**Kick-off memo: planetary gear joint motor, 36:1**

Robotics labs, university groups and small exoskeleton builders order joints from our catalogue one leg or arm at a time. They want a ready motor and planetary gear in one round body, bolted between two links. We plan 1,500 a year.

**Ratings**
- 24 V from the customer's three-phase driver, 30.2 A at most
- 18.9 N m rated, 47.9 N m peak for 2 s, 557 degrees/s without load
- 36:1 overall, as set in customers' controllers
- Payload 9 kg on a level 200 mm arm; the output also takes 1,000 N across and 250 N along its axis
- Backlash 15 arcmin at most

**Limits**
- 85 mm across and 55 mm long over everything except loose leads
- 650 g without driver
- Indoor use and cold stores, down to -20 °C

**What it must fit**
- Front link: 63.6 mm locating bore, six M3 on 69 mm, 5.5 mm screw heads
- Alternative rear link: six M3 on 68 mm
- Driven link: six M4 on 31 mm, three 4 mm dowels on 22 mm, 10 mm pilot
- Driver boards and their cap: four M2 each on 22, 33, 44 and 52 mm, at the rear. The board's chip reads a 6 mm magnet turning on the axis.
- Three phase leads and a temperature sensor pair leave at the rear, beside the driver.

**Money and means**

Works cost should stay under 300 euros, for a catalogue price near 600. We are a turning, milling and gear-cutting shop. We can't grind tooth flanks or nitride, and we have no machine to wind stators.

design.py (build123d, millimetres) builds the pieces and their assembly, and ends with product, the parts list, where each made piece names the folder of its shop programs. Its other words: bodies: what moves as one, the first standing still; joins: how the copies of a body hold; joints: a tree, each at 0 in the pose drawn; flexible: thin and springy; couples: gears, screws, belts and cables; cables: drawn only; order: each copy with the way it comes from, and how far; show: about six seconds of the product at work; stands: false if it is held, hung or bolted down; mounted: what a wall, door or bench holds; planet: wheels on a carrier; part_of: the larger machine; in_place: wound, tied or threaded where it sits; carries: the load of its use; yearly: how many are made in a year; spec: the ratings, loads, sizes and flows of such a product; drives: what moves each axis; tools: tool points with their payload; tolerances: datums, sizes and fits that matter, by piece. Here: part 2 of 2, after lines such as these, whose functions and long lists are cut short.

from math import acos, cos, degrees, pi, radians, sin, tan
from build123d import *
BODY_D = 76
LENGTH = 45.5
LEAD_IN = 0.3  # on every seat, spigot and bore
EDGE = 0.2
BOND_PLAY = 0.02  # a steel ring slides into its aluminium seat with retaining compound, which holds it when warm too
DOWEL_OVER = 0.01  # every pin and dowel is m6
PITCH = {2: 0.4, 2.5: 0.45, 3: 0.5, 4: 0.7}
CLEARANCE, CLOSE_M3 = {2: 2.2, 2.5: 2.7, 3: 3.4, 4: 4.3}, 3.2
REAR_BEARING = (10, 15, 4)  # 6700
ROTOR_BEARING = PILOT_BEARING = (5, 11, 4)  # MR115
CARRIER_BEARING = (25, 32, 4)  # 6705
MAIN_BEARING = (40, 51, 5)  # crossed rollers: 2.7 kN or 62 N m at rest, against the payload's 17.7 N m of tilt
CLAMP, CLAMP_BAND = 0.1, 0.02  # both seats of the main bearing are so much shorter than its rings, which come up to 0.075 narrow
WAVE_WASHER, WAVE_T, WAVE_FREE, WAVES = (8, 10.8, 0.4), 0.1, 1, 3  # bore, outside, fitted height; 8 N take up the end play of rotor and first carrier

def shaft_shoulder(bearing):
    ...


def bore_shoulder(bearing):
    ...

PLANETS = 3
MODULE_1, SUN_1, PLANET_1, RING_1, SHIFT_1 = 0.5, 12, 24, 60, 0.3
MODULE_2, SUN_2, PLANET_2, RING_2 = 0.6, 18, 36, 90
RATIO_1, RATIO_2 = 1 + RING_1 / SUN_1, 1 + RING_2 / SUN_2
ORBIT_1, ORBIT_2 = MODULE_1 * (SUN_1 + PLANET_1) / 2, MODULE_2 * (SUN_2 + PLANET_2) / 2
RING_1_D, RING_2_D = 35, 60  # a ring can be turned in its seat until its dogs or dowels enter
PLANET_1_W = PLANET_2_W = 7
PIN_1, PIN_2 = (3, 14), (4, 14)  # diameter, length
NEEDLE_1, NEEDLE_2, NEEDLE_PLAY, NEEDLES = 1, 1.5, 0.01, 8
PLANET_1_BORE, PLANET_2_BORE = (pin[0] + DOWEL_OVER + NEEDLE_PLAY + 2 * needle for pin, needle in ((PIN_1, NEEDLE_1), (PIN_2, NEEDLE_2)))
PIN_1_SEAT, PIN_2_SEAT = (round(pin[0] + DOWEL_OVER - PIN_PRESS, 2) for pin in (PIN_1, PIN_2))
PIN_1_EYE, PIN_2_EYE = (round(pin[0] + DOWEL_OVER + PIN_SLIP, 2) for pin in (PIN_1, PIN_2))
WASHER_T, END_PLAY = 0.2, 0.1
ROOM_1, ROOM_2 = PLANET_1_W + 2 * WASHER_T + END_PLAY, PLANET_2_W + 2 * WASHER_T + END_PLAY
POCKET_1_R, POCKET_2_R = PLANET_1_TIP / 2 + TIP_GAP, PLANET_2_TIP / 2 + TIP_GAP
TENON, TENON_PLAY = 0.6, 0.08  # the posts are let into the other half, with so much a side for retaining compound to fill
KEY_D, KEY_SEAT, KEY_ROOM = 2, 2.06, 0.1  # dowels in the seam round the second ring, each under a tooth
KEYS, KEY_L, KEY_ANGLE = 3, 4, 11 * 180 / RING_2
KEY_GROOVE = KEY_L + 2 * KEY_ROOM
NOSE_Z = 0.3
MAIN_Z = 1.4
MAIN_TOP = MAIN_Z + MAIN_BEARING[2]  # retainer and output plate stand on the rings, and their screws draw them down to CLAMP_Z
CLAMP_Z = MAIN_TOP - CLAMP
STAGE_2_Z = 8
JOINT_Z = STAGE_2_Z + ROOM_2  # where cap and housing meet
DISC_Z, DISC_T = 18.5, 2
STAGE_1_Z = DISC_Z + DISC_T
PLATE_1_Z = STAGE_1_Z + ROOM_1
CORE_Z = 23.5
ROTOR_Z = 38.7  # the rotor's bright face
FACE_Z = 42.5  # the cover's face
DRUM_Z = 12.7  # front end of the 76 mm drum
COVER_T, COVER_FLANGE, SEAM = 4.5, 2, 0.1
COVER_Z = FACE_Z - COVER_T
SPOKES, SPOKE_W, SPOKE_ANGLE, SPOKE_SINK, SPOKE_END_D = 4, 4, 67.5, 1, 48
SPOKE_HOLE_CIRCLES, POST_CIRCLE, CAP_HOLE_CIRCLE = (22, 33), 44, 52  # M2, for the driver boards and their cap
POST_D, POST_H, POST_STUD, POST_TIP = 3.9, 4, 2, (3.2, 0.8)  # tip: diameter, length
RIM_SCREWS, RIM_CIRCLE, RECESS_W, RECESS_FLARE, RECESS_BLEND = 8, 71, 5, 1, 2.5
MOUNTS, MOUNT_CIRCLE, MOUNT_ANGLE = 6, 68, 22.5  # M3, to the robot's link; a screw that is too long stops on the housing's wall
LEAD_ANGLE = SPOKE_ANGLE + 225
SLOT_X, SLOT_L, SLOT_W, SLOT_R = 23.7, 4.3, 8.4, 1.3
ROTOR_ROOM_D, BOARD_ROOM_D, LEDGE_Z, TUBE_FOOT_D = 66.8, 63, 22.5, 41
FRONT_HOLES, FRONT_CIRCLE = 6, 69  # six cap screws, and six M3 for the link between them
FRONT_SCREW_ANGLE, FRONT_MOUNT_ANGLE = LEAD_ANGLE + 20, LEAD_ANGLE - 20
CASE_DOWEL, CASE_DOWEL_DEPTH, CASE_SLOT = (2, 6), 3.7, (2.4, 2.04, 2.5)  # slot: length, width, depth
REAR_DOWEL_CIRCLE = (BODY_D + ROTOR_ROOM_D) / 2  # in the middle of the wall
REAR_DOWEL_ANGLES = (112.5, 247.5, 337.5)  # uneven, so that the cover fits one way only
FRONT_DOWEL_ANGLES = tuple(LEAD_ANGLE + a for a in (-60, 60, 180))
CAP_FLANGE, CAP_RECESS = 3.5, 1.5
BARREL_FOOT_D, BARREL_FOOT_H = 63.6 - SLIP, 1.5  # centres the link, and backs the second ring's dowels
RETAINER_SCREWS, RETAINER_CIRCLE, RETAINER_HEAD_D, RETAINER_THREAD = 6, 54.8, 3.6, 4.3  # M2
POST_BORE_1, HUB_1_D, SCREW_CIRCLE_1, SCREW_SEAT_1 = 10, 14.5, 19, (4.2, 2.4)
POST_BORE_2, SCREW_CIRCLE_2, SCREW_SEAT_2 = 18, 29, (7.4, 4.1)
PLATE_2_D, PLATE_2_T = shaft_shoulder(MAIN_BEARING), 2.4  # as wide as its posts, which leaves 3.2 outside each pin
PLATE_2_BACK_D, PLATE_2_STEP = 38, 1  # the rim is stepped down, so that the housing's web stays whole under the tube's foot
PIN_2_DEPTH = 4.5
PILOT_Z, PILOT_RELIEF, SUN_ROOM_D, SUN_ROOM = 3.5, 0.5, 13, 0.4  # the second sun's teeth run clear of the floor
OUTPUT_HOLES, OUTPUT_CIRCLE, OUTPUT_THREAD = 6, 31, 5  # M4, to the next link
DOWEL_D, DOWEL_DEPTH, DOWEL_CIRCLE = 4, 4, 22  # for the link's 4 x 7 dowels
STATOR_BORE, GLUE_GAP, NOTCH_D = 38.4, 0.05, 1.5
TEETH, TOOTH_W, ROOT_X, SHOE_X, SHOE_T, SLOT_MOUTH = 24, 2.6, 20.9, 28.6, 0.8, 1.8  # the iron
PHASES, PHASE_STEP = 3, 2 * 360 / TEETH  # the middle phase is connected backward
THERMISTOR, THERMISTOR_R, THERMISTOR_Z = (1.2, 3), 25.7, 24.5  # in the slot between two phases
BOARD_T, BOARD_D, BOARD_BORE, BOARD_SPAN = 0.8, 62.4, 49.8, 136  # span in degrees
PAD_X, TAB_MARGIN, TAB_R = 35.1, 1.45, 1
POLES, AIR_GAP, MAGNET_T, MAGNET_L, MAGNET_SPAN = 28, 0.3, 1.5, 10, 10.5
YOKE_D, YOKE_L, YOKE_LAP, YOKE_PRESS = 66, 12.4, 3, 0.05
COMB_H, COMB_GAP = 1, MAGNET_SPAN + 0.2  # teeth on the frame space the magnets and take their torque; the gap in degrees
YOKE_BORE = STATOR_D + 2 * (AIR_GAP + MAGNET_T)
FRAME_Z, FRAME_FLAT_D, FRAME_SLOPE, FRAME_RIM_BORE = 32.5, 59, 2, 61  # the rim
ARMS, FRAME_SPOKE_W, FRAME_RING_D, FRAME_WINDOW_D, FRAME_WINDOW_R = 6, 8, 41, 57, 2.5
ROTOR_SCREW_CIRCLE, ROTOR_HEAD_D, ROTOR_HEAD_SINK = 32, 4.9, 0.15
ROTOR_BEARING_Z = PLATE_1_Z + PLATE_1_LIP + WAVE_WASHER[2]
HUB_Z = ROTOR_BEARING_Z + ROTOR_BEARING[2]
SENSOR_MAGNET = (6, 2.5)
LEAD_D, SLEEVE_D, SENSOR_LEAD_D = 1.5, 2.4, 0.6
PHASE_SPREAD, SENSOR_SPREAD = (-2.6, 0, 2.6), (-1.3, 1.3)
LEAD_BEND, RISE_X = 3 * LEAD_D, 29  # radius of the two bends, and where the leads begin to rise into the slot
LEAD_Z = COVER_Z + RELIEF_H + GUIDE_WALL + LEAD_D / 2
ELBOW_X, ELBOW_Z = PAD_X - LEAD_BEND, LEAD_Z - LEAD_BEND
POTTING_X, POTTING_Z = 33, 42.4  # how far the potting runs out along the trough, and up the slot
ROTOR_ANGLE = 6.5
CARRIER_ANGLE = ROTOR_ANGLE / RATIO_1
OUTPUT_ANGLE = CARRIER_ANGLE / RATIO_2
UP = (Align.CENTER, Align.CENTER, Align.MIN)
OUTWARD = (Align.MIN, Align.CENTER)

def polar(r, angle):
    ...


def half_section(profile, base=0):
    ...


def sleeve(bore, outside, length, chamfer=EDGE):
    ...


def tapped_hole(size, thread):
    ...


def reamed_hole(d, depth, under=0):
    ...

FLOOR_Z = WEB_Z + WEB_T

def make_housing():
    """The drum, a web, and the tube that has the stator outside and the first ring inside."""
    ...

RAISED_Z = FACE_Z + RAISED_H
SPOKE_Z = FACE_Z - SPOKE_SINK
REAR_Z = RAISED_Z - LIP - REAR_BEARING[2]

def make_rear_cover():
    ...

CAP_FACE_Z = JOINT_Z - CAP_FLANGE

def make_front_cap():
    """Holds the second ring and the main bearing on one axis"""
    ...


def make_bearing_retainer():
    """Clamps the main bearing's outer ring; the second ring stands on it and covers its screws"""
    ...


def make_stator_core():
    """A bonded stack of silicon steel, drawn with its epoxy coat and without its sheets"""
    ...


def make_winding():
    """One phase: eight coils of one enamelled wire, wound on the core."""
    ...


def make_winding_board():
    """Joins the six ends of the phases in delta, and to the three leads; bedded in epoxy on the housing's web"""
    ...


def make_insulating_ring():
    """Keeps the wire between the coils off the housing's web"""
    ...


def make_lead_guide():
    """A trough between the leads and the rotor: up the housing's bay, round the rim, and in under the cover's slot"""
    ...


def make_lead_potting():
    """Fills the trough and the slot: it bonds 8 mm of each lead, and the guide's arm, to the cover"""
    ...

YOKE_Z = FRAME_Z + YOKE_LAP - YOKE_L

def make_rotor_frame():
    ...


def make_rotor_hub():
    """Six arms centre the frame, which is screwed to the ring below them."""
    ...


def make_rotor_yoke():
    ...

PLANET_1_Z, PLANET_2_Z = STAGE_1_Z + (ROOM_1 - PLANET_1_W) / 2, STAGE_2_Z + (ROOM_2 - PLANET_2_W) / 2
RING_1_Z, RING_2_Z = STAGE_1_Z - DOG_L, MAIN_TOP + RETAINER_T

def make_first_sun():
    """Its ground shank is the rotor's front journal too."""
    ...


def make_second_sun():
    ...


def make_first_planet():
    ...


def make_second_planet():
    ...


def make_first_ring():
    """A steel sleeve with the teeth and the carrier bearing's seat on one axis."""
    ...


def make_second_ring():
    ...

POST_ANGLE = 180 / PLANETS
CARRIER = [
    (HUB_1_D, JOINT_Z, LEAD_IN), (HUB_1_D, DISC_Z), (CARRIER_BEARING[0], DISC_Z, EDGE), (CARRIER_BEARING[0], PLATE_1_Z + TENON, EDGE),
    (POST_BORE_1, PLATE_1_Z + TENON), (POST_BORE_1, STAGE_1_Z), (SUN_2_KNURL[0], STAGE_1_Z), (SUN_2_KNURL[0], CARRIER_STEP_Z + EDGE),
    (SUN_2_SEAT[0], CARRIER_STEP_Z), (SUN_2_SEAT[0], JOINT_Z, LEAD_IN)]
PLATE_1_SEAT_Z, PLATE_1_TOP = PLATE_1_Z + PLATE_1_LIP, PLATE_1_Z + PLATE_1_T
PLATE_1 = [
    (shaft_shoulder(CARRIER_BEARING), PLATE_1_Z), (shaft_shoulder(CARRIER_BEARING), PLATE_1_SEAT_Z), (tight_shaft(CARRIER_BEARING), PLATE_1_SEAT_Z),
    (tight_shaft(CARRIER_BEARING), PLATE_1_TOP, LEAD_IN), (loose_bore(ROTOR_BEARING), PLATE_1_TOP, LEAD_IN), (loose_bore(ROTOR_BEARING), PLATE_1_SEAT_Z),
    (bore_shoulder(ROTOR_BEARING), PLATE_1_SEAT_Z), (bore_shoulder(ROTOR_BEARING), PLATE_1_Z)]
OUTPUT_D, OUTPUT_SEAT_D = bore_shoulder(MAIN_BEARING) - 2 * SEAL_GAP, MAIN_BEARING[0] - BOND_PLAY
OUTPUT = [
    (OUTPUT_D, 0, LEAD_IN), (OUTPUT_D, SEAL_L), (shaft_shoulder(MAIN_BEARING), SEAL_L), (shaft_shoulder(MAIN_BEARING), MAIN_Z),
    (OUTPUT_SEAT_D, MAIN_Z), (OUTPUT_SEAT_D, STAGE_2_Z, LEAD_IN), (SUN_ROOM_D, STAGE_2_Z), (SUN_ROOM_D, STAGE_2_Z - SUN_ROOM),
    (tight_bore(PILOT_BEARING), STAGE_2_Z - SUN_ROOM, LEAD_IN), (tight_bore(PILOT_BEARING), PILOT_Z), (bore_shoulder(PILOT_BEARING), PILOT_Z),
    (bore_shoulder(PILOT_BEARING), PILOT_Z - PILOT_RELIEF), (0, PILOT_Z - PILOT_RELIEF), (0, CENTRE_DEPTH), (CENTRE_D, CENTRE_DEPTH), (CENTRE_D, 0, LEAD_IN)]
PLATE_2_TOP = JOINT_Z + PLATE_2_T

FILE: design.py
PLATE_2 = [
    (PLATE_2_D, CLAMP_Z, EDGE), (PLATE_2_D, PLATE_2_TOP - PLATE_2_STEP, EDGE), (PLATE_2_BACK_D + 2 * PLATE_2_STEP, PLATE_2_TOP - PLATE_2_STEP),
    (PLATE_2_BACK_D, PLATE_2_TOP), (POST_BORE_2, PLATE_2_TOP, LEAD_IN), (POST_BORE_2, CLAMP_Z, EDGE)]


def post_seat(orbit, pocket, start, end, corner=0):
    """The seat of the post on +X in the carrier's other half, between the pads that fill the planets' pockets."""
    pad = polar(orbit, POST_ANGLE)
    with BuildSketch() as sketch:
        with Locations((start, 0)):
            Rectangle(end - start, 2 * pad[1], align=OUTWARD)
        with Locations(pad, polar(orbit, -POST_ANGLE)):
            Circle(pocket - TENON_PLAY, mode=Mode.SUBTRACT)
        if corner:
            fillet(sketch.vertices().group_by(Axis.X)[0], corner)
    return sketch.sketch


POST_SEAT_1 = (ORBIT_1, POCKET_1_R, bore_shoulder(ROTOR_BEARING) / 2 - 3, shaft_shoulder(CARRIER_BEARING) / 2 + 3)
POST_SEAT_2 = (ORBIT_2, POCKET_2_R, POST_BORE_2 / 2 - 1.8, MAIN_BEARING[0] / 2 + 3, 1.6)


def make_first_carrier():
    """A disc with three posts between the planets, and a hub for the second sun."""
    with BuildPart() as carrier:
        revolve(half_section(CARRIER, JOINT_Z), Axis.Z)
        with Locations((0, 0, STAGE_1_Z - JOINT_Z)), PolarLocations(ORBIT_1, PLANETS):
            Cylinder(POCKET_1_R, ROOM_1 + TENON, align=UP, mode=Mode.SUBTRACT)
            CounterSinkHole(PIN_1_EYE / 2, PIN_1_EYE / 2 + EDGE, counter_sink_angle=90)
        with Locations(Plane.XY.offset(DISC_Z - JOINT_Z).rotated((180, 0, 0))), PolarLocations(SCREW_CIRCLE_1 / 2, PLANETS, POST_ANGLE):
            CounterBoreHole(CLEARANCE[2] / 2, SCREW_SEAT_1[0] / 2, SCREW_SEAT_1[1])
    return carrier.part


def make_first_plate():
    with BuildPart() as plate:
        revolve(half_section(PLATE_1, PLATE_1_Z), Axis.Z)
        with BuildSketch(), PolarLocations(0, PLANETS, POST_ANGLE):
            add(post_seat(*POST_SEAT_1))
        extrude(amount=TENON, mode=Mode.SUBTRACT)
        with Locations(Plane.XY.rotated((180, 0, 0))), PolarLocations(ORBIT_1, PLANETS):
            CounterSinkHole(PIN_1_SEAT / 2, PIN_1_SEAT / 2 + EDGE, counter_sink_angle=90)
        with PolarLocations(SCREW_CIRCLE_1 / 2, PLANETS, POST_ANGLE):
            Hole(2 / 2)
    return plate.part


def make_output_carrier():
    """The output disc: a shoulder for the main bearing, and three pads with the planets' pins."""
    with BuildPart() as carrier:
        revolve(half_section(OUTPUT), Axis.Z)
        with BuildSketch(Plane.XY.offset(CLAMP_Z)), PolarLocations(0, PLANETS, POST_ANGLE):
            add(post_seat(*POST_SEAT_2))
        extrude(amount=STAGE_2_Z - CLAMP_Z, mode=Mode.SUBTRACT)
        with Locations((0, 0, STAGE_2_Z)), PolarLocations(ORBIT_2, PLANETS):
            add(reamed_hole(PIN_2[0], PIN_2_DEPTH, PIN_2[0] - PIN_2_SEAT), mode=Mode.SUBTRACT)
        with Locations(Plane.XY.rotated((180, 0, 0))):
            with PolarLocations(SCREW_CIRCLE_2 / 2, PLANETS, POST_ANGLE):
                CounterBoreHole(CLEARANCE[4] / 2, SCREW_SEAT_2[0] / 2, SCREW_SEAT_2[1])
            with PolarLocations(DOWEL_CIRCLE / 2, PLANETS):
                add(reamed_hole(DOWEL_D, DOWEL_DEPTH), mode=Mode.SUBTRACT)
            with PolarLocations(OUTPUT_CIRCLE / 2, OUTPUT_HOLES, POST_ANGLE / 2):
                add(tapped_hole(4, OUTPUT_THREAD), mode=Mode.SUBTRACT)
    return carrier.part


def make_output_plate():
    """Its three posts stand on the output disc and reach out over the main bearing's inner ring, which they clamp."""
    with BuildPart() as plate:
        revolve(half_section(PLATE_2, CLAMP_Z), Axis.Z)
        with Locations(Plane.XY.offset(JOINT_Z - CLAMP_Z).rotated((180, 0, 0))), PolarLocations(ORBIT_2, PLANETS):
            Cylinder(POCKET_2_R, JOINT_Z - CLAMP_Z, align=UP, mode=Mode.SUBTRACT)
            CounterSinkHole(PIN_2_EYE / 2, PIN_2_EYE / 2 + EDGE, counter_sink_angle=90)
        with PolarLocations(SCREW_CIRCLE_2 / 2, PLANETS, POST_ANGLE):
            Hole(4 / 2)
    return plate.part


# ================================================================ bought parts
def turned(profile):
    with BuildPart() as part:
        revolve(half_section(profile), Axis.Z)
    return part.part


def make_inner_ring(bearing):
    bore, _, width = bearing
    land = shaft_shoulder(bearing) + 0.1
    return turned([(land, 0), (land, width), (bore, width, EDGE), (bore, 0, EDGE)])


def make_outer_ring(bearing):
    """With its balls or rollers and its two shields, which lie a little below the faces."""
    _, outside, width = bearing
    land, gap = bore_shoulder(bearing) - 0.1, shaft_shoulder(bearing) + 0.3
    return turned([(outside, 0, EDGE), (outside, width, EDGE), (land, width), (land, width - EDGE), (gap, width - EDGE), (gap, EDGE), (land, EDGE), (land, 0)])


def make_needle_cage(needle, bore, width, end=0.6):
    orbit = (bore - needle) / 2
    with BuildPart() as cage:
        revolve(half_section(sleeve(2 * orbit - 0.6 * needle, 2 * orbit + 0.6 * needle, width, 0.1)), Axis.Z)
        with Locations((0, 0, end)), PolarLocations(orbit, NEEDLES):
            Cylinder(needle / 2, width - 2 * end, align=UP)
    return cage.part


def make_washer(pin):
    return turned([(2 * pin, 0), (2 * pin, WASHER_T), (pin + 0.1, WASHER_T), (pin + 0.1, 0)])


def make_wave_washer():
    """Drawn as the room that its waves fill when fitted"""
    bore, outside, height = WAVE_WASHER
    return turned([(outside, 0), (outside, height), (bore, height), (bore, 0)])


def make_pin(d, length, chamfer=LEAD_IN):
    return turned([(d, 0, chamfer), (d, length, chamfer), (0, length), (0, 0)])


def make_dowel(d, length, chamfer=LEAD_IN):
    return make_pin(d + DOWEL_OVER, length, chamfer)


def make_rotor_magnet():
    with BuildPart() as magnet:
        with BuildSketch(Plane.XZ.rotated((0, 0, -MAGNET_SPAN / 2))):
            with Locations((YOKE_BORE / 2 - GLUE_GAP / 2, 0)):
                Rectangle(MAGNET_T - GLUE_GAP / 2, MAGNET_L, align=(Align.MAX, Align.MIN))
        revolve(axis=Axis.Z, revolution_arc=MAGNET_SPAN)
    return magnet.part


def socket_screw(profile, top, key, depth):
    with BuildPart() as screw:
        revolve(half_section(profile), Axis.Z)
        with BuildSketch(Plane.XY.offset(top)):
            RegularPolygon(key / 2, 6, major_radius=False)
        extrude(amount=-depth, mode=Mode.SUBTRACT)
    return screw.part


def make_cap_screw(d, length, head, key):
    return socket_screw([(d, -length, EDGE), (d, 0), (head, 0), (head, d, EDGE), (0, d), (0, -length)], d, key, 0.55 * d)


def make_countersunk_screw(d, length, head, key):
    return socket_screw([(d, -length, 0.1 * d), (d, (d - head) / 2), (head, 0), (0, 0), (0, -length)], 0, key, d / 2)


def make_button_screw(length, d=2.5, head=4.7, height=1.4, key=1.5):
    with BuildPart() as screw:
        with BuildSketch(Plane.XZ):
            with BuildLine():
                Polyline((1, height), (0, height), (0, -length), (d / 2 - LEAD_IN, -length), (d / 2, LEAD_IN - length), (d / 2, 0), (head / 2, 0), (head / 2, EDGE))
                RadiusArc((head / 2, EDGE), (1, height), -2.6)
            make_face()
        revolve(axis=Axis.Z)
        with BuildSketch(Plane.XY.offset(height)):
            RegularPolygon(key / 2, 6, major_radius=False)
        extrude(amount=-1, mode=Mode.SUBTRACT)
    return screw.part


def make_board_post():
    tip, shoulder = POST_TIP[0], POST_H - POST_TIP[1]
    return turned([(2, -POST_STUD, EDGE), (2, 0), (POST_D, 0), (POST_D, shoulder, 0.1), (tip, shoulder), (tip, POST_H, 0.1), (2, POST_H, 0.1), (2, 1), (0, 1), (0, -POST_STUD)])


# ================================================================ assembly
AXIS = Location((0, FACE_Z, BODY_D / 2), (90, 0, 0))  # it lies on its side, the cover's face at y = 0


def at(z, angle=0, r=0, spin=0):
    return AXIS * Rot(0, 0, angle) * Pos(r, 0, z) * Rot(0, 0, spin)


def around(count, z, angle=0, r=0, spin=0):
    return [at(z, angle + 360 * k / count, r, spin) for k in range(count)]


def point(z, angle=0, r=0):
    return [round(v, 3) for v in at(z, angle, r).position]


FLIP = Rot(180, 0, 0)
THERMISTOR_ANGLE = LEAD_ANGLE - 180 / TEETH
SPIN_1, SPIN_2 = -RING_1 / PLANET_1, -RING_2 / PLANET_2  # a planet's turns on its pin for one of its carrier
PLANET_1_PLACES = around(PLANETS, PLANET_1_Z, CARRIER_ANGLE, ORBIT_1, SPIN_1 * CARRIER_ANGLE)
PLANET_2_PLACES = around(PLANETS, PLANET_2_Z, OUTPUT_ANGLE, ORBIT_2, SPIN_2 * OUTPUT_ANGLE)
DOWEL_PLACES = [*(at(COVER_Z - CASE_DOWEL_DEPTH, angle, REAR_DOWEL_CIRCLE / 2) for angle in REAR_DOWEL_ANGLES),
                *(at(JOINT_Z + CASE_DOWEL_DEPTH, angle, FRONT_CIRCLE / 2) * FLIP for angle in FRONT_DOWEL_ANGLES)]

if __name__ == "__main__":
    winding, magnet = make_winding(), make_rotor_magnet()
    planet_1, planet_2 = make_first_planet(), make_second_planet()
    cage_1, cage_2 = make_needle_cage(NEEDLE_1, PLANET_1_BORE, PLANET_1_W), make_needle_cage(NEEDLE_2, PLANET_2_BORE, PLANET_2_W)
    washer_1, washer_2 = make_washer(PIN_1[0]), make_washer(PIN_2[0])
    pin_1, pin_2, key, dowel = make_dowel(*PIN_1), make_dowel(*PIN_2), make_dowel(KEY_D, KEY_L, EDGE), make_dowel(*CASE_DOWEL, EDGE)
    cover_screw, cap_screw, post = make_button_screw(8), make_button_screw(6), make_board_post()
    rotor_screw, retainer_screw = make_countersunk_screw(3, 5, ROTOR_HEAD_D, 2), make_countersunk_screw(2, 5, RETAINER_HEAD_D, 1.3)
    carrier_screw, output_screw = make_cap_screw(2, 10, 3.8, 1.5), make_cap_screw(4, 10, 7, 3)
    assembly = Compound(children=[
        at(DRUM_Z) * make_housing(),  # Housing-1
        at(COVER_Z) * make_rear_cover(),  # Rear cover-1
        at(NOSE_Z) * make_front_cap(),  # Front cap-1
        *[p * dowel for p in DOWEL_PLACES],  # Case dowel
        *[p * cover_screw for p in around(RIM_SCREWS, FACE_Z - COVER_FLANGE, 0, RIM_CIRCLE / 2)],  # Cover screw
        *[p * FLIP * cap_screw for p in around(FRONT_HOLES, CAP_FACE_Z + CAP_RECESS, FRONT_SCREW_ANGLE, FRONT_CIRCLE / 2)],  # Cap screw
        *[p * post for p in around(SPOKES, SPOKE_Z, SPOKE_ANGLE, POST_CIRCLE / 2)],  # Board post
        at(CORE_Z, LEAD_ANGLE) * make_stator_core(),  # Stator core-1
        *[at(CORE_Z, LEAD_ANGLE + k * PHASE_STEP) * winding for k in range(PHASES)],  # Winding
        at(THERMISTOR_Z, THERMISTOR_ANGLE, THERMISTOR_R) * make_pin(*THERMISTOR),  # Thermistor-1
        at(FLOOR_Z, LEAD_ANGLE) * make_winding_board(),  # Winding board-1
        at(LEDGE_Z, LEAD_ANGLE) * make_lead_guide(),  # Lead guide-1
        at(LEDGE_Z, LEAD_ANGLE) * make_lead_potting(),  # Lead potting-1
        at(FLOOR_Z) * make_insulating_ring(),  # Insulating ring-1
        at(HUB_Z, ROTOR_ANGLE) * make_rotor_hub(),  # Rotor hub-1
        at(FRAME_Z, ROTOR_ANGLE) * make_rotor_frame(),  # Rotor frame-1
        at(YOKE_Z, ROTOR_ANGLE) * make_rotor_yoke(),  # Rotor yoke-1
        *[p * magnet for p in around(POLES, FRAME_Z + COMB_H - MAGNET_L, ROTOR_ANGLE)],  # Rotor magnet
        *[p * rotor_screw for p in around(ARMS, ROTOR_Z - ROTOR_HEAD_SINK, ROTOR_ANGLE, ROTOR_SCREW_CIRCLE / 2, 30)],  # Rotor screw
        at(RAISED_Z - SENSOR_MAGNET[1]) * make_pin(*SENSOR_MAGNET, 0.15),  # Sensing magnet-1
        at(PLANET_1_Z, ROTOR_ANGLE) * make_first_sun(),  # First sun-1
        at(RING_1_Z) * make_first_ring(),  # First ring-1
        *[p * planet_1 for p in PLANET_1_PLACES],  # First planet
        *[p * cage_1 for p in PLANET_1_PLACES],  # First needle cage
        *[p * washer_1 for z in (STAGE_1_Z, PLATE_1_Z - WASHER_T) for p in around(PLANETS, z, CARRIER_ANGLE, ORBIT_1)],  # First washer
        *[p * pin_1 for p in around(PLANETS, DISC_Z + END_PLAY, CARRIER_ANGLE, ORBIT_1)],  # First pin
        at(JOINT_Z, CARRIER_ANGLE) * make_first_carrier(),  # First carrier-1
        at(PLATE_1_Z, CARRIER_ANGLE) * make_first_plate(),  # First carrier plate-1
        *[p * FLIP * carrier_screw for p in around(PLANETS, DISC_Z + SCREW_SEAT_1[1], CARRIER_ANGLE + POST_ANGLE, SCREW_CIRCLE_1 / 2)],  # Carrier screw
        at(PILOT_Z, CARRIER_ANGLE) * make_second_sun(),  # Second sun-1
        at(RING_2_Z) * make_second_ring(),  # Second ring-1
        *[p * key for p in around(KEYS, JOINT_Z - KEY_GROOVE, KEY_ANGLE, RING_2_D / 2)],  # Second ring dowel
        *[p * planet_2 for p in PLANET_2_PLACES],  # Second planet
        *[p * cage_2 for p in PLANET_2_PLACES],  # Second needle cage
        *[p * washer_2 for z in (STAGE_2_Z, JOINT_Z + CLAMP - WASHER_T) for p in around(PLANETS, z, OUTPUT_ANGLE, ORBIT_2)],  # Second washer
        *[p * pin_2 for p in around(PLANETS, STAGE_2_Z - PIN_2_DEPTH, OUTPUT_ANGLE, ORBIT_2)],  # Second pin
        at(0, OUTPUT_ANGLE) * make_output_carrier(),  # Output carrier-1
        at(MAIN_TOP, OUTPUT_ANGLE) * make_output_plate(),  # Output plate-1
        *[p * FLIP * output_screw for p in around(PLANETS, SCREW_SEAT_2[1], OUTPUT_ANGLE + POST_ANGLE, SCREW_CIRCLE_2 / 2)],  # Output screw
        at(MAIN_TOP) * make_bearing_retainer(),  # Bearing retainer-1
        *[p * retainer_screw for p in around(RETAINER_SCREWS, RING_2_Z, 0, RETAINER_CIRCLE / 2)],  # Retainer screw
        at(PLATE_1_SEAT_Z) * make_wave_washer(),  # Wave washer-1
        at(REAR_Z) * make_inner_ring(REAR_BEARING),  # Rear bearing inner-1
        at(REAR_Z) * make_outer_ring(REAR_BEARING),  # Rear bearing outer-1
        at(ROTOR_BEARING_Z) * make_inner_ring(ROTOR_BEARING),  # Rotor bearing inner-1
        at(ROTOR_BEARING_Z) * make_outer_ring(ROTOR_BEARING),  # Rotor bearing outer-1
        at(PLATE_1_SEAT_Z) * make_inner_ring(CARRIER_BEARING),  # Carrier bearing inner-1
        at(PLATE_1_SEAT_Z) * make_outer_ring(CARRIER_BEARING),  # Carrier bearing outer-1
        at(PILOT_Z) * make_inner_ring(PILOT_BEARING),  # Pilot bearing inner-1
        at(PILOT_Z) * make_outer_ring(PILOT_BEARING),  # Pilot bearing outer-1
        at(MAIN_Z) * make_inner_ring(MAIN_BEARING),  # Main bearing inner-1
        at(MAIN_Z) * make_outer_ring(MAIN_BEARING),  # Main bearing outer-1
    ])


def copies(name, count):
    return [f"{name}-{k + 1}" for k in range(count)]


def made(folder, material, finish):
    return {"folder": folder, "material": material, "finish": finish}


def bought(name, grams, finish="steel", material="bearing steel 100Cr6", **more):
    return {"bought": name, "grams": grams, "finish": finish, "material": material, **more}


def thread(d, start, end, male=True):
    return {"male": male, "d": d, "pitch": PITCH[d], "from": [0, 0, start], "to": [0, 0, end]}


def on_face(d, z, angle=0):
    """A point at this diameter and height of a piece."""
    return [round(v, 3) for v in (*polar(d / 2, angle), z)]


def bearing_rings(piece, name, sizes, grams):
    label = "{} {}x{}x{}".format(name, *sizes)
    return {f"{piece} inner": bought(label, round(0.35 * grams, 1)), f"{piece} outer": bought(label, round(0.65 * grams, 1))}


def rings(piece):
    return [f"{piece} inner-1", f"{piece} outer-1"]


def put(names, side, travel):
    return {"put": names if isinstance(names, list) else [names], "from": side, "travel": travel}


def hinge(name, on, place):
    return {"name": name, "type": "hinge", "on": on, "moves": name, "at": [round(v, 3) for v in place.position], "axis": REAR}


def lead_frame(r, across, z):
    return [round(v, 2) for v in (at(z, LEAD_ANGLE) * Pos(r, across)).position]


def lead_way(lean):
    """A direction that leans inward from the axis, at the lead slot."""
    return [round(v, 3) for v in (at(0, LEAD_ANGLE) * Rot(0, -lean, 0)).z_axis.direction]


def cable(d, finish, points):
    return {"d": d, "finish": finish, "through": [["housing", *p] for p in points]}


def guided_run(across):
    """Up the lead guide, round its elbow, and through the potting into the slot"""
    return [[lead_frame(PAD_X, across, ELBOW_Z), REAR], *([lead_frame(x, across, LEAD_Z), lead_way(90)] for x in (ELBOW_X, RISE_X)),
            [lead_frame(RISE_X - LEAD_BEND, across, LEAD_Z + LEAD_BEND), REAR]]


def sensor_run(across):
    """From the thermistor out of its slot, and over the winding board to the foot of the guide"""
    bend, side = 3.5 * SENSOR_LEAD_D, SENSOR_LEAD_D / 2 * across / abs(across)
    x, y = polar(THERMISTOR_R, THERMISTOR_ANGLE - LEAD_ANGLE)
    return [[lead_frame(x, y + side, THERMISTOR_Z), FRONT], [lead_frame(x, y + side, CORE_Z), FRONT], [lead_frame(x + bend, y + side, CORE_Z - bend), lead_way(-90)],
            [lead_frame(PAD_X - bend, across, CORE_Z - bend), lead_way(-90)], [lead_frame(PAD_X, across, CORE_Z), REAR]]


def sleeve_run(across):
    x = SLOT_X + SLEEVE_D / 2 + 0.1
    return [[lead_frame(x + 0.3, across, POTTING_Z + LEAD_IN), lead_way(12)], [lead_frame(x, across, LEAD_Z + LEAD_BEND), REAR]]


def outer_run(sag, end):
    """Over toward the rim, and away to the driver."""
    return [[sag, [0.87, -0.25, -0.42]], [end, [1, 0, -0.1]]]


REAR, FRONT = [0, -1, 0], [0, 1, 0]
PHASE_SAGS, PHASE_ENDS = ([15, -13, 9.3], [18, -13, 10.8], [21, -12.5, 12.4]), ([38.5, -14, 5], [38.5, -15.5, 7.8], [38.5, -13, 7.3])
SENSOR_SAGS, SENSOR_ENDS = ([16.5, -14.6, 10.7], [17.5, -11.4, 9]), ([38.5, -12.5, 3.4], [35, -12, 3.3])
PHASE_RUNS = [outer_run(*run) for run in zip(PHASE_SAGS, PHASE_ENDS)]
SENSOR_RUNS = [outer_run(*run) for run in zip(SENSOR_SAGS, SENSOR_ENDS)]
BLACK, BRIGHT = "#1e1e20 anodised", "polished aluminium"
ALLOY, HARD_ALLOY, GEAR_STEEL = "aluminium 6061-T6", "aluminium 7075-T6", "case-hardening steel 16MnCr5"
TOUGH_STEEL = "alloy steel 42CrMo4"  # bar and tube for carriers and rings are bought quenched and tempered to 30 HRC
SCREW = dict(finish="blackened steel", material="bolt steel 23MnB4")
WINDINGS, MAGNETS = copies("Winding", PHASES), copies("Rotor magnet", POLES)
WASHERS_1, WASHERS_2 = copies("First washer", 2 * PLANETS), copies("Second washer", 2 * PLANETS)
CASE_DOWELS, RING_DOWELS = copies("Case dowel", len(DOWEL_PLACES)), copies("Second ring dowel", KEYS)
EACH = range(1, PLANETS + 1)

product = {
    "name": "Planetary joint motor 6010, 36:1",
    "yearly": 1500,
    "pieces": {
        "Housing": made("housing", ALLOY, BLACK),
        "Rear cover": made("rear_cover", ALLOY, BLACK),
        "Front cap": made("front_cap", ALLOY, BLACK),
        "Bearing retainer": made("bearing_retainer", "stainless steel 304", "steel"),
        "Winding": {**made("winding", "copper", "copper"), "flexible": True},  # class H enamelled wire: soft while it is wound, stiff once varnished
        "Winding board": made("winding_board", "FR4", "black plastic"),
        "Insulating ring": made("insulating_ring", "PET", "black plastic"),
        "Lead guide": made("lead_guide", "PA12", "black plastic"),
        "Rotor hub": made("rotor_hub", HARD_ALLOY, BRIGHT),
        "Rotor frame": made("rotor_frame", ALLOY, BRIGHT),
        "Rotor yoke": made("rotor_yoke", "mild steel S235", "zinc steel"),
        "First sun": made("first_sun", GEAR_STEEL, "steel"),
        "First planet": made("first_planet", GEAR_STEEL, "steel"),
        "First ring": made("first_ring", TOUGH_STEEL, "steel"),
        "First carrier": made("first_carrier", TOUGH_STEEL, "steel"),
        "First carrier plate": made("first_plate", TOUGH_STEEL, "steel"),
        "Second sun": made("second_sun", GEAR_STEEL, "steel"),
        "Second planet": made("second_planet", GEAR_STEEL, "steel"),
        "Second ring": made("second_ring", TOUGH_STEEL, "steel"),
        "Output carrier": made("output_carrier", HARD_ALLOY, "aluminium"),
        "Output plate": made("output_plate", HARD_ALLOY, "aluminium"),
        "Stator core": bought("outer-rotor stator core 6010, 24 slots, 0.35 mm silicon steel M270-35A, bonded and epoxy coated", 65, "black paint", "silicon steel"),
        "Thermistor": bought("NTC glass bead thermistor 10k, 1.2x3, with 300 mm leads", 0.01, "black plastic", "glass"),
        "Lead potting": bought("black polyurethane potting compound", 0.1, "black plastic", "polyurethane"),
        "Rotor magnet": bought("NdFeB arc magnet N35SH 10 x 5.7 x 1.5", 0.63, "nickel", "NdFeB"),
        "Sensing magnet": bought("NdFeB disc magnet 6x2.5, polarised across", 0.5, "nickel", "NdFeB"),
        "First needle cage": bought("needle roller cage K3x5x7", 0.3),
        "Second needle cage": bought("needle roller cage K4x7x7", 0.6),
        "First washer": bought("DIN988 shim washer 3x6x0.2", 0.03, material="spring steel"),
        "Second washer": bought("DIN988 shim washer 4x8x0.2", 0.06, material="spring steel"),
        "First pin": bought("ISO8734 hardened dowel pin 3x14", 0.8),
        "Second pin": bought("ISO8734 hardened dowel pin 4x14", 1.4),
        "Second ring dowel": bought("hardened dowel pin m6 2x4", 0.1),
        "Case dowel": bought("ISO8734 hardened dowel pin 2x6", 0.15),
        "Wave washer": bought("bearing preload wave washer {}x{}x{}, {} waves, {} mm free".format(*WAVE_WASHER[:2], WAVE_T, WAVES, WAVE_FREE), 0.03, material="spring steel"),

        # Every screw and post is set with medium threadlocker; gears and needles are packed with grease.
        "Cover screw": {"bought": "ISO7380 M2.5x8", "finish": "blackened steel"},
        "Cap screw": {"bought": "ISO7380 M2.5x6", "finish": "blackened steel"},
        "Carrier screw": {"bought": "ISO4762 M2x10", "finish": "blackened steel"},
        "Output screw": {"bought": "ISO4762 M4x10", "finish": "blackened steel"},
        "Rotor screw": bought("small-head countersunk socket screw M3x5", 0.3, **SCREW, threads=[thread(3, -1, -5)]),
        "Retainer screw": bought("small-head countersunk socket screw M2x5", 0.12, **SCREW, threads=[thread(2, -0.8, -5)]),
        "Board post": bought("round standoff M2x4, male and female", 0.3, "blackened steel", "free-cutting steel 11SMnPb30",
                             threads=[thread(2, 0, -POST_STUD), thread(2, POST_H, 1, male=False)]),
        **bearing_rings("Rear bearing", "ball bearing 6700ZZ", REAR_BEARING, 1.9),
        **bearing_rings("Rotor bearing", "ball bearing MR115ZZ", ROTOR_BEARING, 1.5),
        **bearing_rings("Carrier bearing", "ball bearing 6705ZZ", CARRIER_BEARING, 7),
        **bearing_rings("Pilot bearing", "ball bearing MR115ZZ", PILOT_BEARING, 1.5),
        **bearing_rings("Main bearing", "crossed roller bearing RAU4005UU", MAIN_BEARING, 25),
    },
    "bodies": {
        "housing": ["Housing-1"],
        "output": ["Output carrier-1", "Output plate-1", *copies("Output screw", PLANETS), *copies("Second pin", PLANETS), *WASHERS_2,
                   "Main bearing inner-1", "Pilot bearing outer-1"],
        "carrier": ["First carrier-1", "First carrier plate-1", "Second sun-1", *copies("Carrier screw", PLANETS), *copies("First pin", PLANETS), *WASHERS_1,
                    "Wave washer-1", "Pilot bearing inner-1", "Carrier bearing inner-1", "Rotor bearing outer-1"],
        "rotor": ["Rotor hub-1", "Rotor frame-1", "Rotor yoke-1", *MAGNETS, *copies("Rotor screw", ARMS), "Sensing magnet-1", "First sun-1",
                  "Rear bearing inner-1", "Rotor bearing inner-1"],
        **{f"first planet {k}": [f"First planet-{k}", f"First needle cage-{k}"] for k in EACH},
        **{f"second planet {k}": [f"Second planet-{k}", f"Second needle cage-{k}"] for k in EACH},
    },
    "joins": [
        # Retaining compound bonds the round seats, and goes into the presses of suns, pilot bearing and rotor yoke too.
        ["First ring-1", "Housing-1", "glue"], ["Second ring-1", "Front cap-1", "glue"], *[[dowel, "Front cap-1", "glue"] for dowel in RING_DOWELS],
        ["Main bearing outer-1", "Front cap-1", "glue"], ["Main bearing inner-1", "Output carrier-1", "glue"],
        *[[f"First pin-{k}", "First carrier-1", "glue"] for k in EACH], *[[f"Second pin-{k}", "Output plate-1", "glue"] for k in EACH],
        *[[f"First pin-{k}", "First carrier plate-1", "press"] for k in EACH], *[[f"Second pin-{k}", "Output carrier-1", "press"] for k in EACH],
        *[[dowel, "Housing-1", "press"] for dowel in CASE_DOWELS], ["First sun-1", "Rotor hub-1", "press"], ["Second sun-1", "First carrier-1", "press"],
        ["Rear bearing inner-1", "Rotor hub-1", "press"], ["Rotor bearing inner-1", "First sun-1", "press"],
        ["Carrier bearing inner-1", "First carrier plate-1", "press"], ["Pilot bearing outer-1", "Output carrier-1", "press"],
        # Varnish bonds the winding to the core and the thermistor to the winding.
        *[[phase, "Stator core-1", "glue"] for phase in WINDINGS], ["Thermistor-1", "Winding-1", "glue"],
        *[[phase, "Winding board-1", "solder"] for phase in WINDINGS],
        *[[piece, "Housing-1", "glue"] for piece in ("Stator core-1", "Winding board-1", "Insulating ring-1", "Lead guide-1")],
        ["Lead potting-1", "Rear cover-1", "glue"], ["Lead potting-1", "Lead guide-1", "glue"],
        ["Rotor yoke-1", "Rotor frame-1", "press"], *[[magnet, seat, "glue"] for magnet in MAGNETS for seat in ("Rotor yoke-1", "Rotor frame-1")],
        ["Sensing magnet-1", "Rotor hub-1", "glue"],
    ],
    "joints": [
        hinge("output", "housing", at(MAIN_Z + MAIN_BEARING[2] / 2)),
        hinge("carrier", "housing", at(PLATE_1_TOP - CARRIER_BEARING[2] / 2)),
        hinge("rotor", "housing", at(REAR_Z + REAR_BEARING[2] / 2)),
        *[hinge(f"first planet {k}", "carrier", p * Pos(0, 0, PLANET_1_W / 2)) for k, p in zip(EACH, PLANET_1_PLACES)],
        *[hinge(f"second planet {k}", "output", p * Pos(0, 0, PLANET_2_W / 2)) for k, p in zip(EACH, PLANET_2_PLACES)],
    ],
    "couples": [
        *[{"follows": f"second planet {k}", "drive": "output", "ratio": SPIN_2, "between": [f"Second planet-{k}", "Second ring-1"], "planet": True} for k in EACH],
        {"follows": "carrier", "drive": "output", "ratio": RATIO_2, "between": ["Second sun-1", "Second planet-1"], "planet": True},
        *[{"follows": f"first planet {k}", "drive": "carrier", "ratio": SPIN_1, "between": [f"First planet-{k}", "First ring-1"], "planet": True} for k in EACH],
        {"follows": "rotor", "drive": "carrier", "ratio": RATIO_1, "between": ["First sun-1", "First planet-1"], "planet": True},
    ],
    "drives": [{"joint": "output", "by": ["Stator core-1", "Rotor magnet-1"], "rated": 18.9, "peak": 47.9, "speed": 557, "brake": False}],
    "tools": [{"on": "Output carrier-1", "at": point(0), "payload_kg": 9}],  # it hangs on the robot's 200 mm link and asks 17.7 N m
    # Supply: 24 V through the robot's three-phase driver, 30.2 A at most; fuse, contactor and stop button lie ahead of that driver.
    # After the losses in gears and iron, rated torque takes 9.9 A and peak torque 26 A; without load it runs at 93 rpm.
    # Motor: leads U, V and W (thin-wall AWG 18, sleeved outside) to pads J1.1 to J1.3 of the winding board, which joins the phases in delta.
    # Thermistor: 10 k NTC between two coils, by its own red and white leads to the driver's input, 3.3 V and under 1 mA.
    # Heat at rated torque and 75 rpm: 16 W in the copper, 6 W in the iron and 9.5 W in the gears. It goes through the housing into the link, which
    # must shed it at 2.1 K/W. The driver cuts back at 100 C, and allows peak current for 2 s.
    # Encoder: the driver's chip reads the sensing magnet, without a cable. There is no brake and no fan.
    "cables": [
        *[cable(LEAD_D, "black plastic", [[lead_frame(PAD_X, across, FLOOR_Z + BOARD_T), REAR], *guided_run(across), *run]) for across, run in zip(PHASE_SPREAD, PHASE_RUNS)],
        *[cable(SLEEVE_D, "black rubber", sleeve_run(across) + run) for across, run in zip(PHASE_SPREAD, PHASE_RUNS)],  # the sleeves on those three leads
        *[cable(SENSOR_LEAD_D, finish, sensor_run(across) + guided_run(across) + run)
          for across, finish, run in zip(SENSOR_SPREAD, ("red plastic", "white plastic"), SENSOR_RUNS)],
    ],
    "order": [
        {"put": ["Housing-1"]}, put(CASE_DOWELS[:3], REAR, 8), put(CASE_DOWELS[3:], FRONT, 8), put("First ring-1", REAR, 25),
        {"group": "output disc", "steps": [{"put": ["Output carrier-1"]}, put(rings("Pilot bearing"), REAR, 8), put(copies("Second pin", PLANETS), REAR, 8)]},
        {"group": "second stage", "steps": [
            {"put": ["Front cap-1"]}, put(rings("Main bearing"), REAR, 16), put("Bearing retainer-1", REAR, 12), put(copies("Retainer screw", RETAINER_SCREWS), REAR, 16),
            put("Second ring-1", REAR, 12), put(RING_DOWELS, REAR, 8), put("@output disc", FRONT, 20),
            put(WASHERS_2[:PLANETS], REAR, 14), put(copies("Second needle cage", PLANETS), REAR, 14), put(copies("Second planet", PLANETS), REAR, 14),
            put(WASHERS_2[PLANETS:], REAR, 8), put("Output plate-1", REAR, 14), put(copies("Output screw", PLANETS), FRONT, 18)]},
        put("@second stage", FRONT, 12), put(copies("Cap screw", FRONT_HOLES), FRONT, 22),
        {"group": "sun carrier", "steps": [{"put": ["First carrier-1"]}, put("Second sun-1", FRONT, 8)]},
        {"group": "first stage", "steps": [
            {"put": ["First carrier plate-1"]}, put(copies("First pin", PLANETS), FRONT, 8), put(rings("Carrier bearing"), REAR, 8),
            put(WASHERS_1[PLANETS:], FRONT, 12), put(copies("First needle cage", PLANETS), FRONT, 12), put(copies("First planet", PLANETS), FRONT, 12),
            put(WASHERS_1[:PLANETS], FRONT, 8), put("@sun carrier", FRONT, 14), put(copies("Carrier screw", PLANETS), FRONT, 30)]},
        put("@first stage", REAR, 40), put("Wave washer-1", REAR, 14),
        {"group": "stator", "steps": [  # dipped in varnish and baked once the board is soldered
            {"put": ["Stator core-1"]}, *[{"put": [phase], "in_place": "wound"} for phase in WINDINGS], put("Thermistor-1", REAR, 14), put("Winding board-1", FRONT, 8)]},
        put("Insulating ring-1", REAR, 25), put("@stator", REAR, 25),
        {"group": "rotor shaft", "steps": [{"put": ["First sun-1"]}, put(rings("Rotor bearing"), REAR, 12)]},
        {"group": "rotor", "steps": [
            {"put": ["Rotor frame-1"]}, put("Rotor yoke-1", FRONT, 8), put(MAGNETS, FRONT, 14),
            put("Rotor hub-1", FRONT, 25), put(copies("Rotor screw", ARMS), REAR, 14), put("@rotor shaft", FRONT, 20), put("Sensing magnet-1", REAR, 6),
            put(rings("Rear bearing"), REAR, 8)]},
        put("@rotor", REAR, 25),  # on a guide, against the magnets' pull
        put("Lead guide-1", REAR, 25), put("Rear cover-1", REAR, 12), put(copies("Cover screw", RIM_SCREWS), REAR, 14), put(copies("Board post", SPOKES), REAR, 8),
        {"put": ["Lead potting-1"], "in_place": "poured"},
    ],
    "show": [{"move": {"output": 10}, "seconds": 1.5}, {"move": {"output": 190}, "seconds": 2.5}, {"move": {"output": 0}, "seconds": 2}],
    "stands": False, "part_of": "robot leg or arm",
    "mounted": ["Housing-1"],  # by six M3 through the cap, 5 mm into the housing; or by six in the cover, 4.5 mm deep at most
    "tolerances": {
        # Close seats keep the second ring on the output's axis, so that its mesh keeps its backlash; both rings of the main bearing stand proud of their seats.
        "Front cap": {"features": [
            {"at": on_face(BARREL_FOOT_D, CAP_FACE_Z - NOSE_Z - 0.5), "size": "js6"},  # always enters the link's 63.6 mm bore
            {"at": on_face(RING_2_D + BOND_PLAY, STAGE_2_Z), "size": "JS6"}, {"at": on_face(MAIN_BEARING[1] + BOND_PLAY, MAIN_Z + 1), "size": [-BOND_PLAY, 0]},
            {"at": on_face(MAIN_BEARING[1] - 1, MAIN_Z - NOSE_Z), "place": CLAMP_BAND / 2},
            {"at": on_face(RETAINER_CIRCLE, CLAMP_Z - NOSE_Z, 180 / RETAINER_SCREWS), "place": CLAMP_BAND / 2}]},
        "Second ring": {"features": [{"at": on_face(RING_2_D, 1), "size": "js6"}]},
        "Output carrier": {"datums": [on_face(MAIN_BEARING[0] + 1, MAIN_Z), on_face(OUTPUT_SEAT_D, MAIN_Z + 1)],
                           "features": [{"at": on_face(MAIN_BEARING[0] - 2, CLAMP_Z, POST_ANGLE), "place": CLAMP_BAND}]},
        "Rotor frame": {"features": [{"at": on_face(YOKE_BORE + YOKE_PRESS, YOKE_LAP - 1), "size": "js6"}]},
        "Rotor yoke": {"features": [{"at": on_face(YOKE_BORE, YOKE_L - 1), "size": "JS7"}]},
    },
    "carries": [{"on": ["Output carrier-1"], "newtons": 1000}],
    "spec": {"size": [BODY_D, LENGTH, BODY_D], "grams": 546, "volts": 24,
             "loads": [{"joint": "output", "newton_metres": 47.9}, {"on": "Output carrier-1", "newtons": 250, "way": FRONT, "at": point(0)},
                       {"on": "Output carrier-1", "newtons": 88, "way": FRONT, "at": point(0, 90, 200)}],  # the payload as a tilting moment
             "mates": [["Output carrier-1", f"PCD {OUTPUT_CIRCLE}"], ["Rear cover-1", f"PCD {MOUNT_CIRCLE}"], ["Front cap-1", f"PCD {FRONT_CIRCLE}"]]},
}
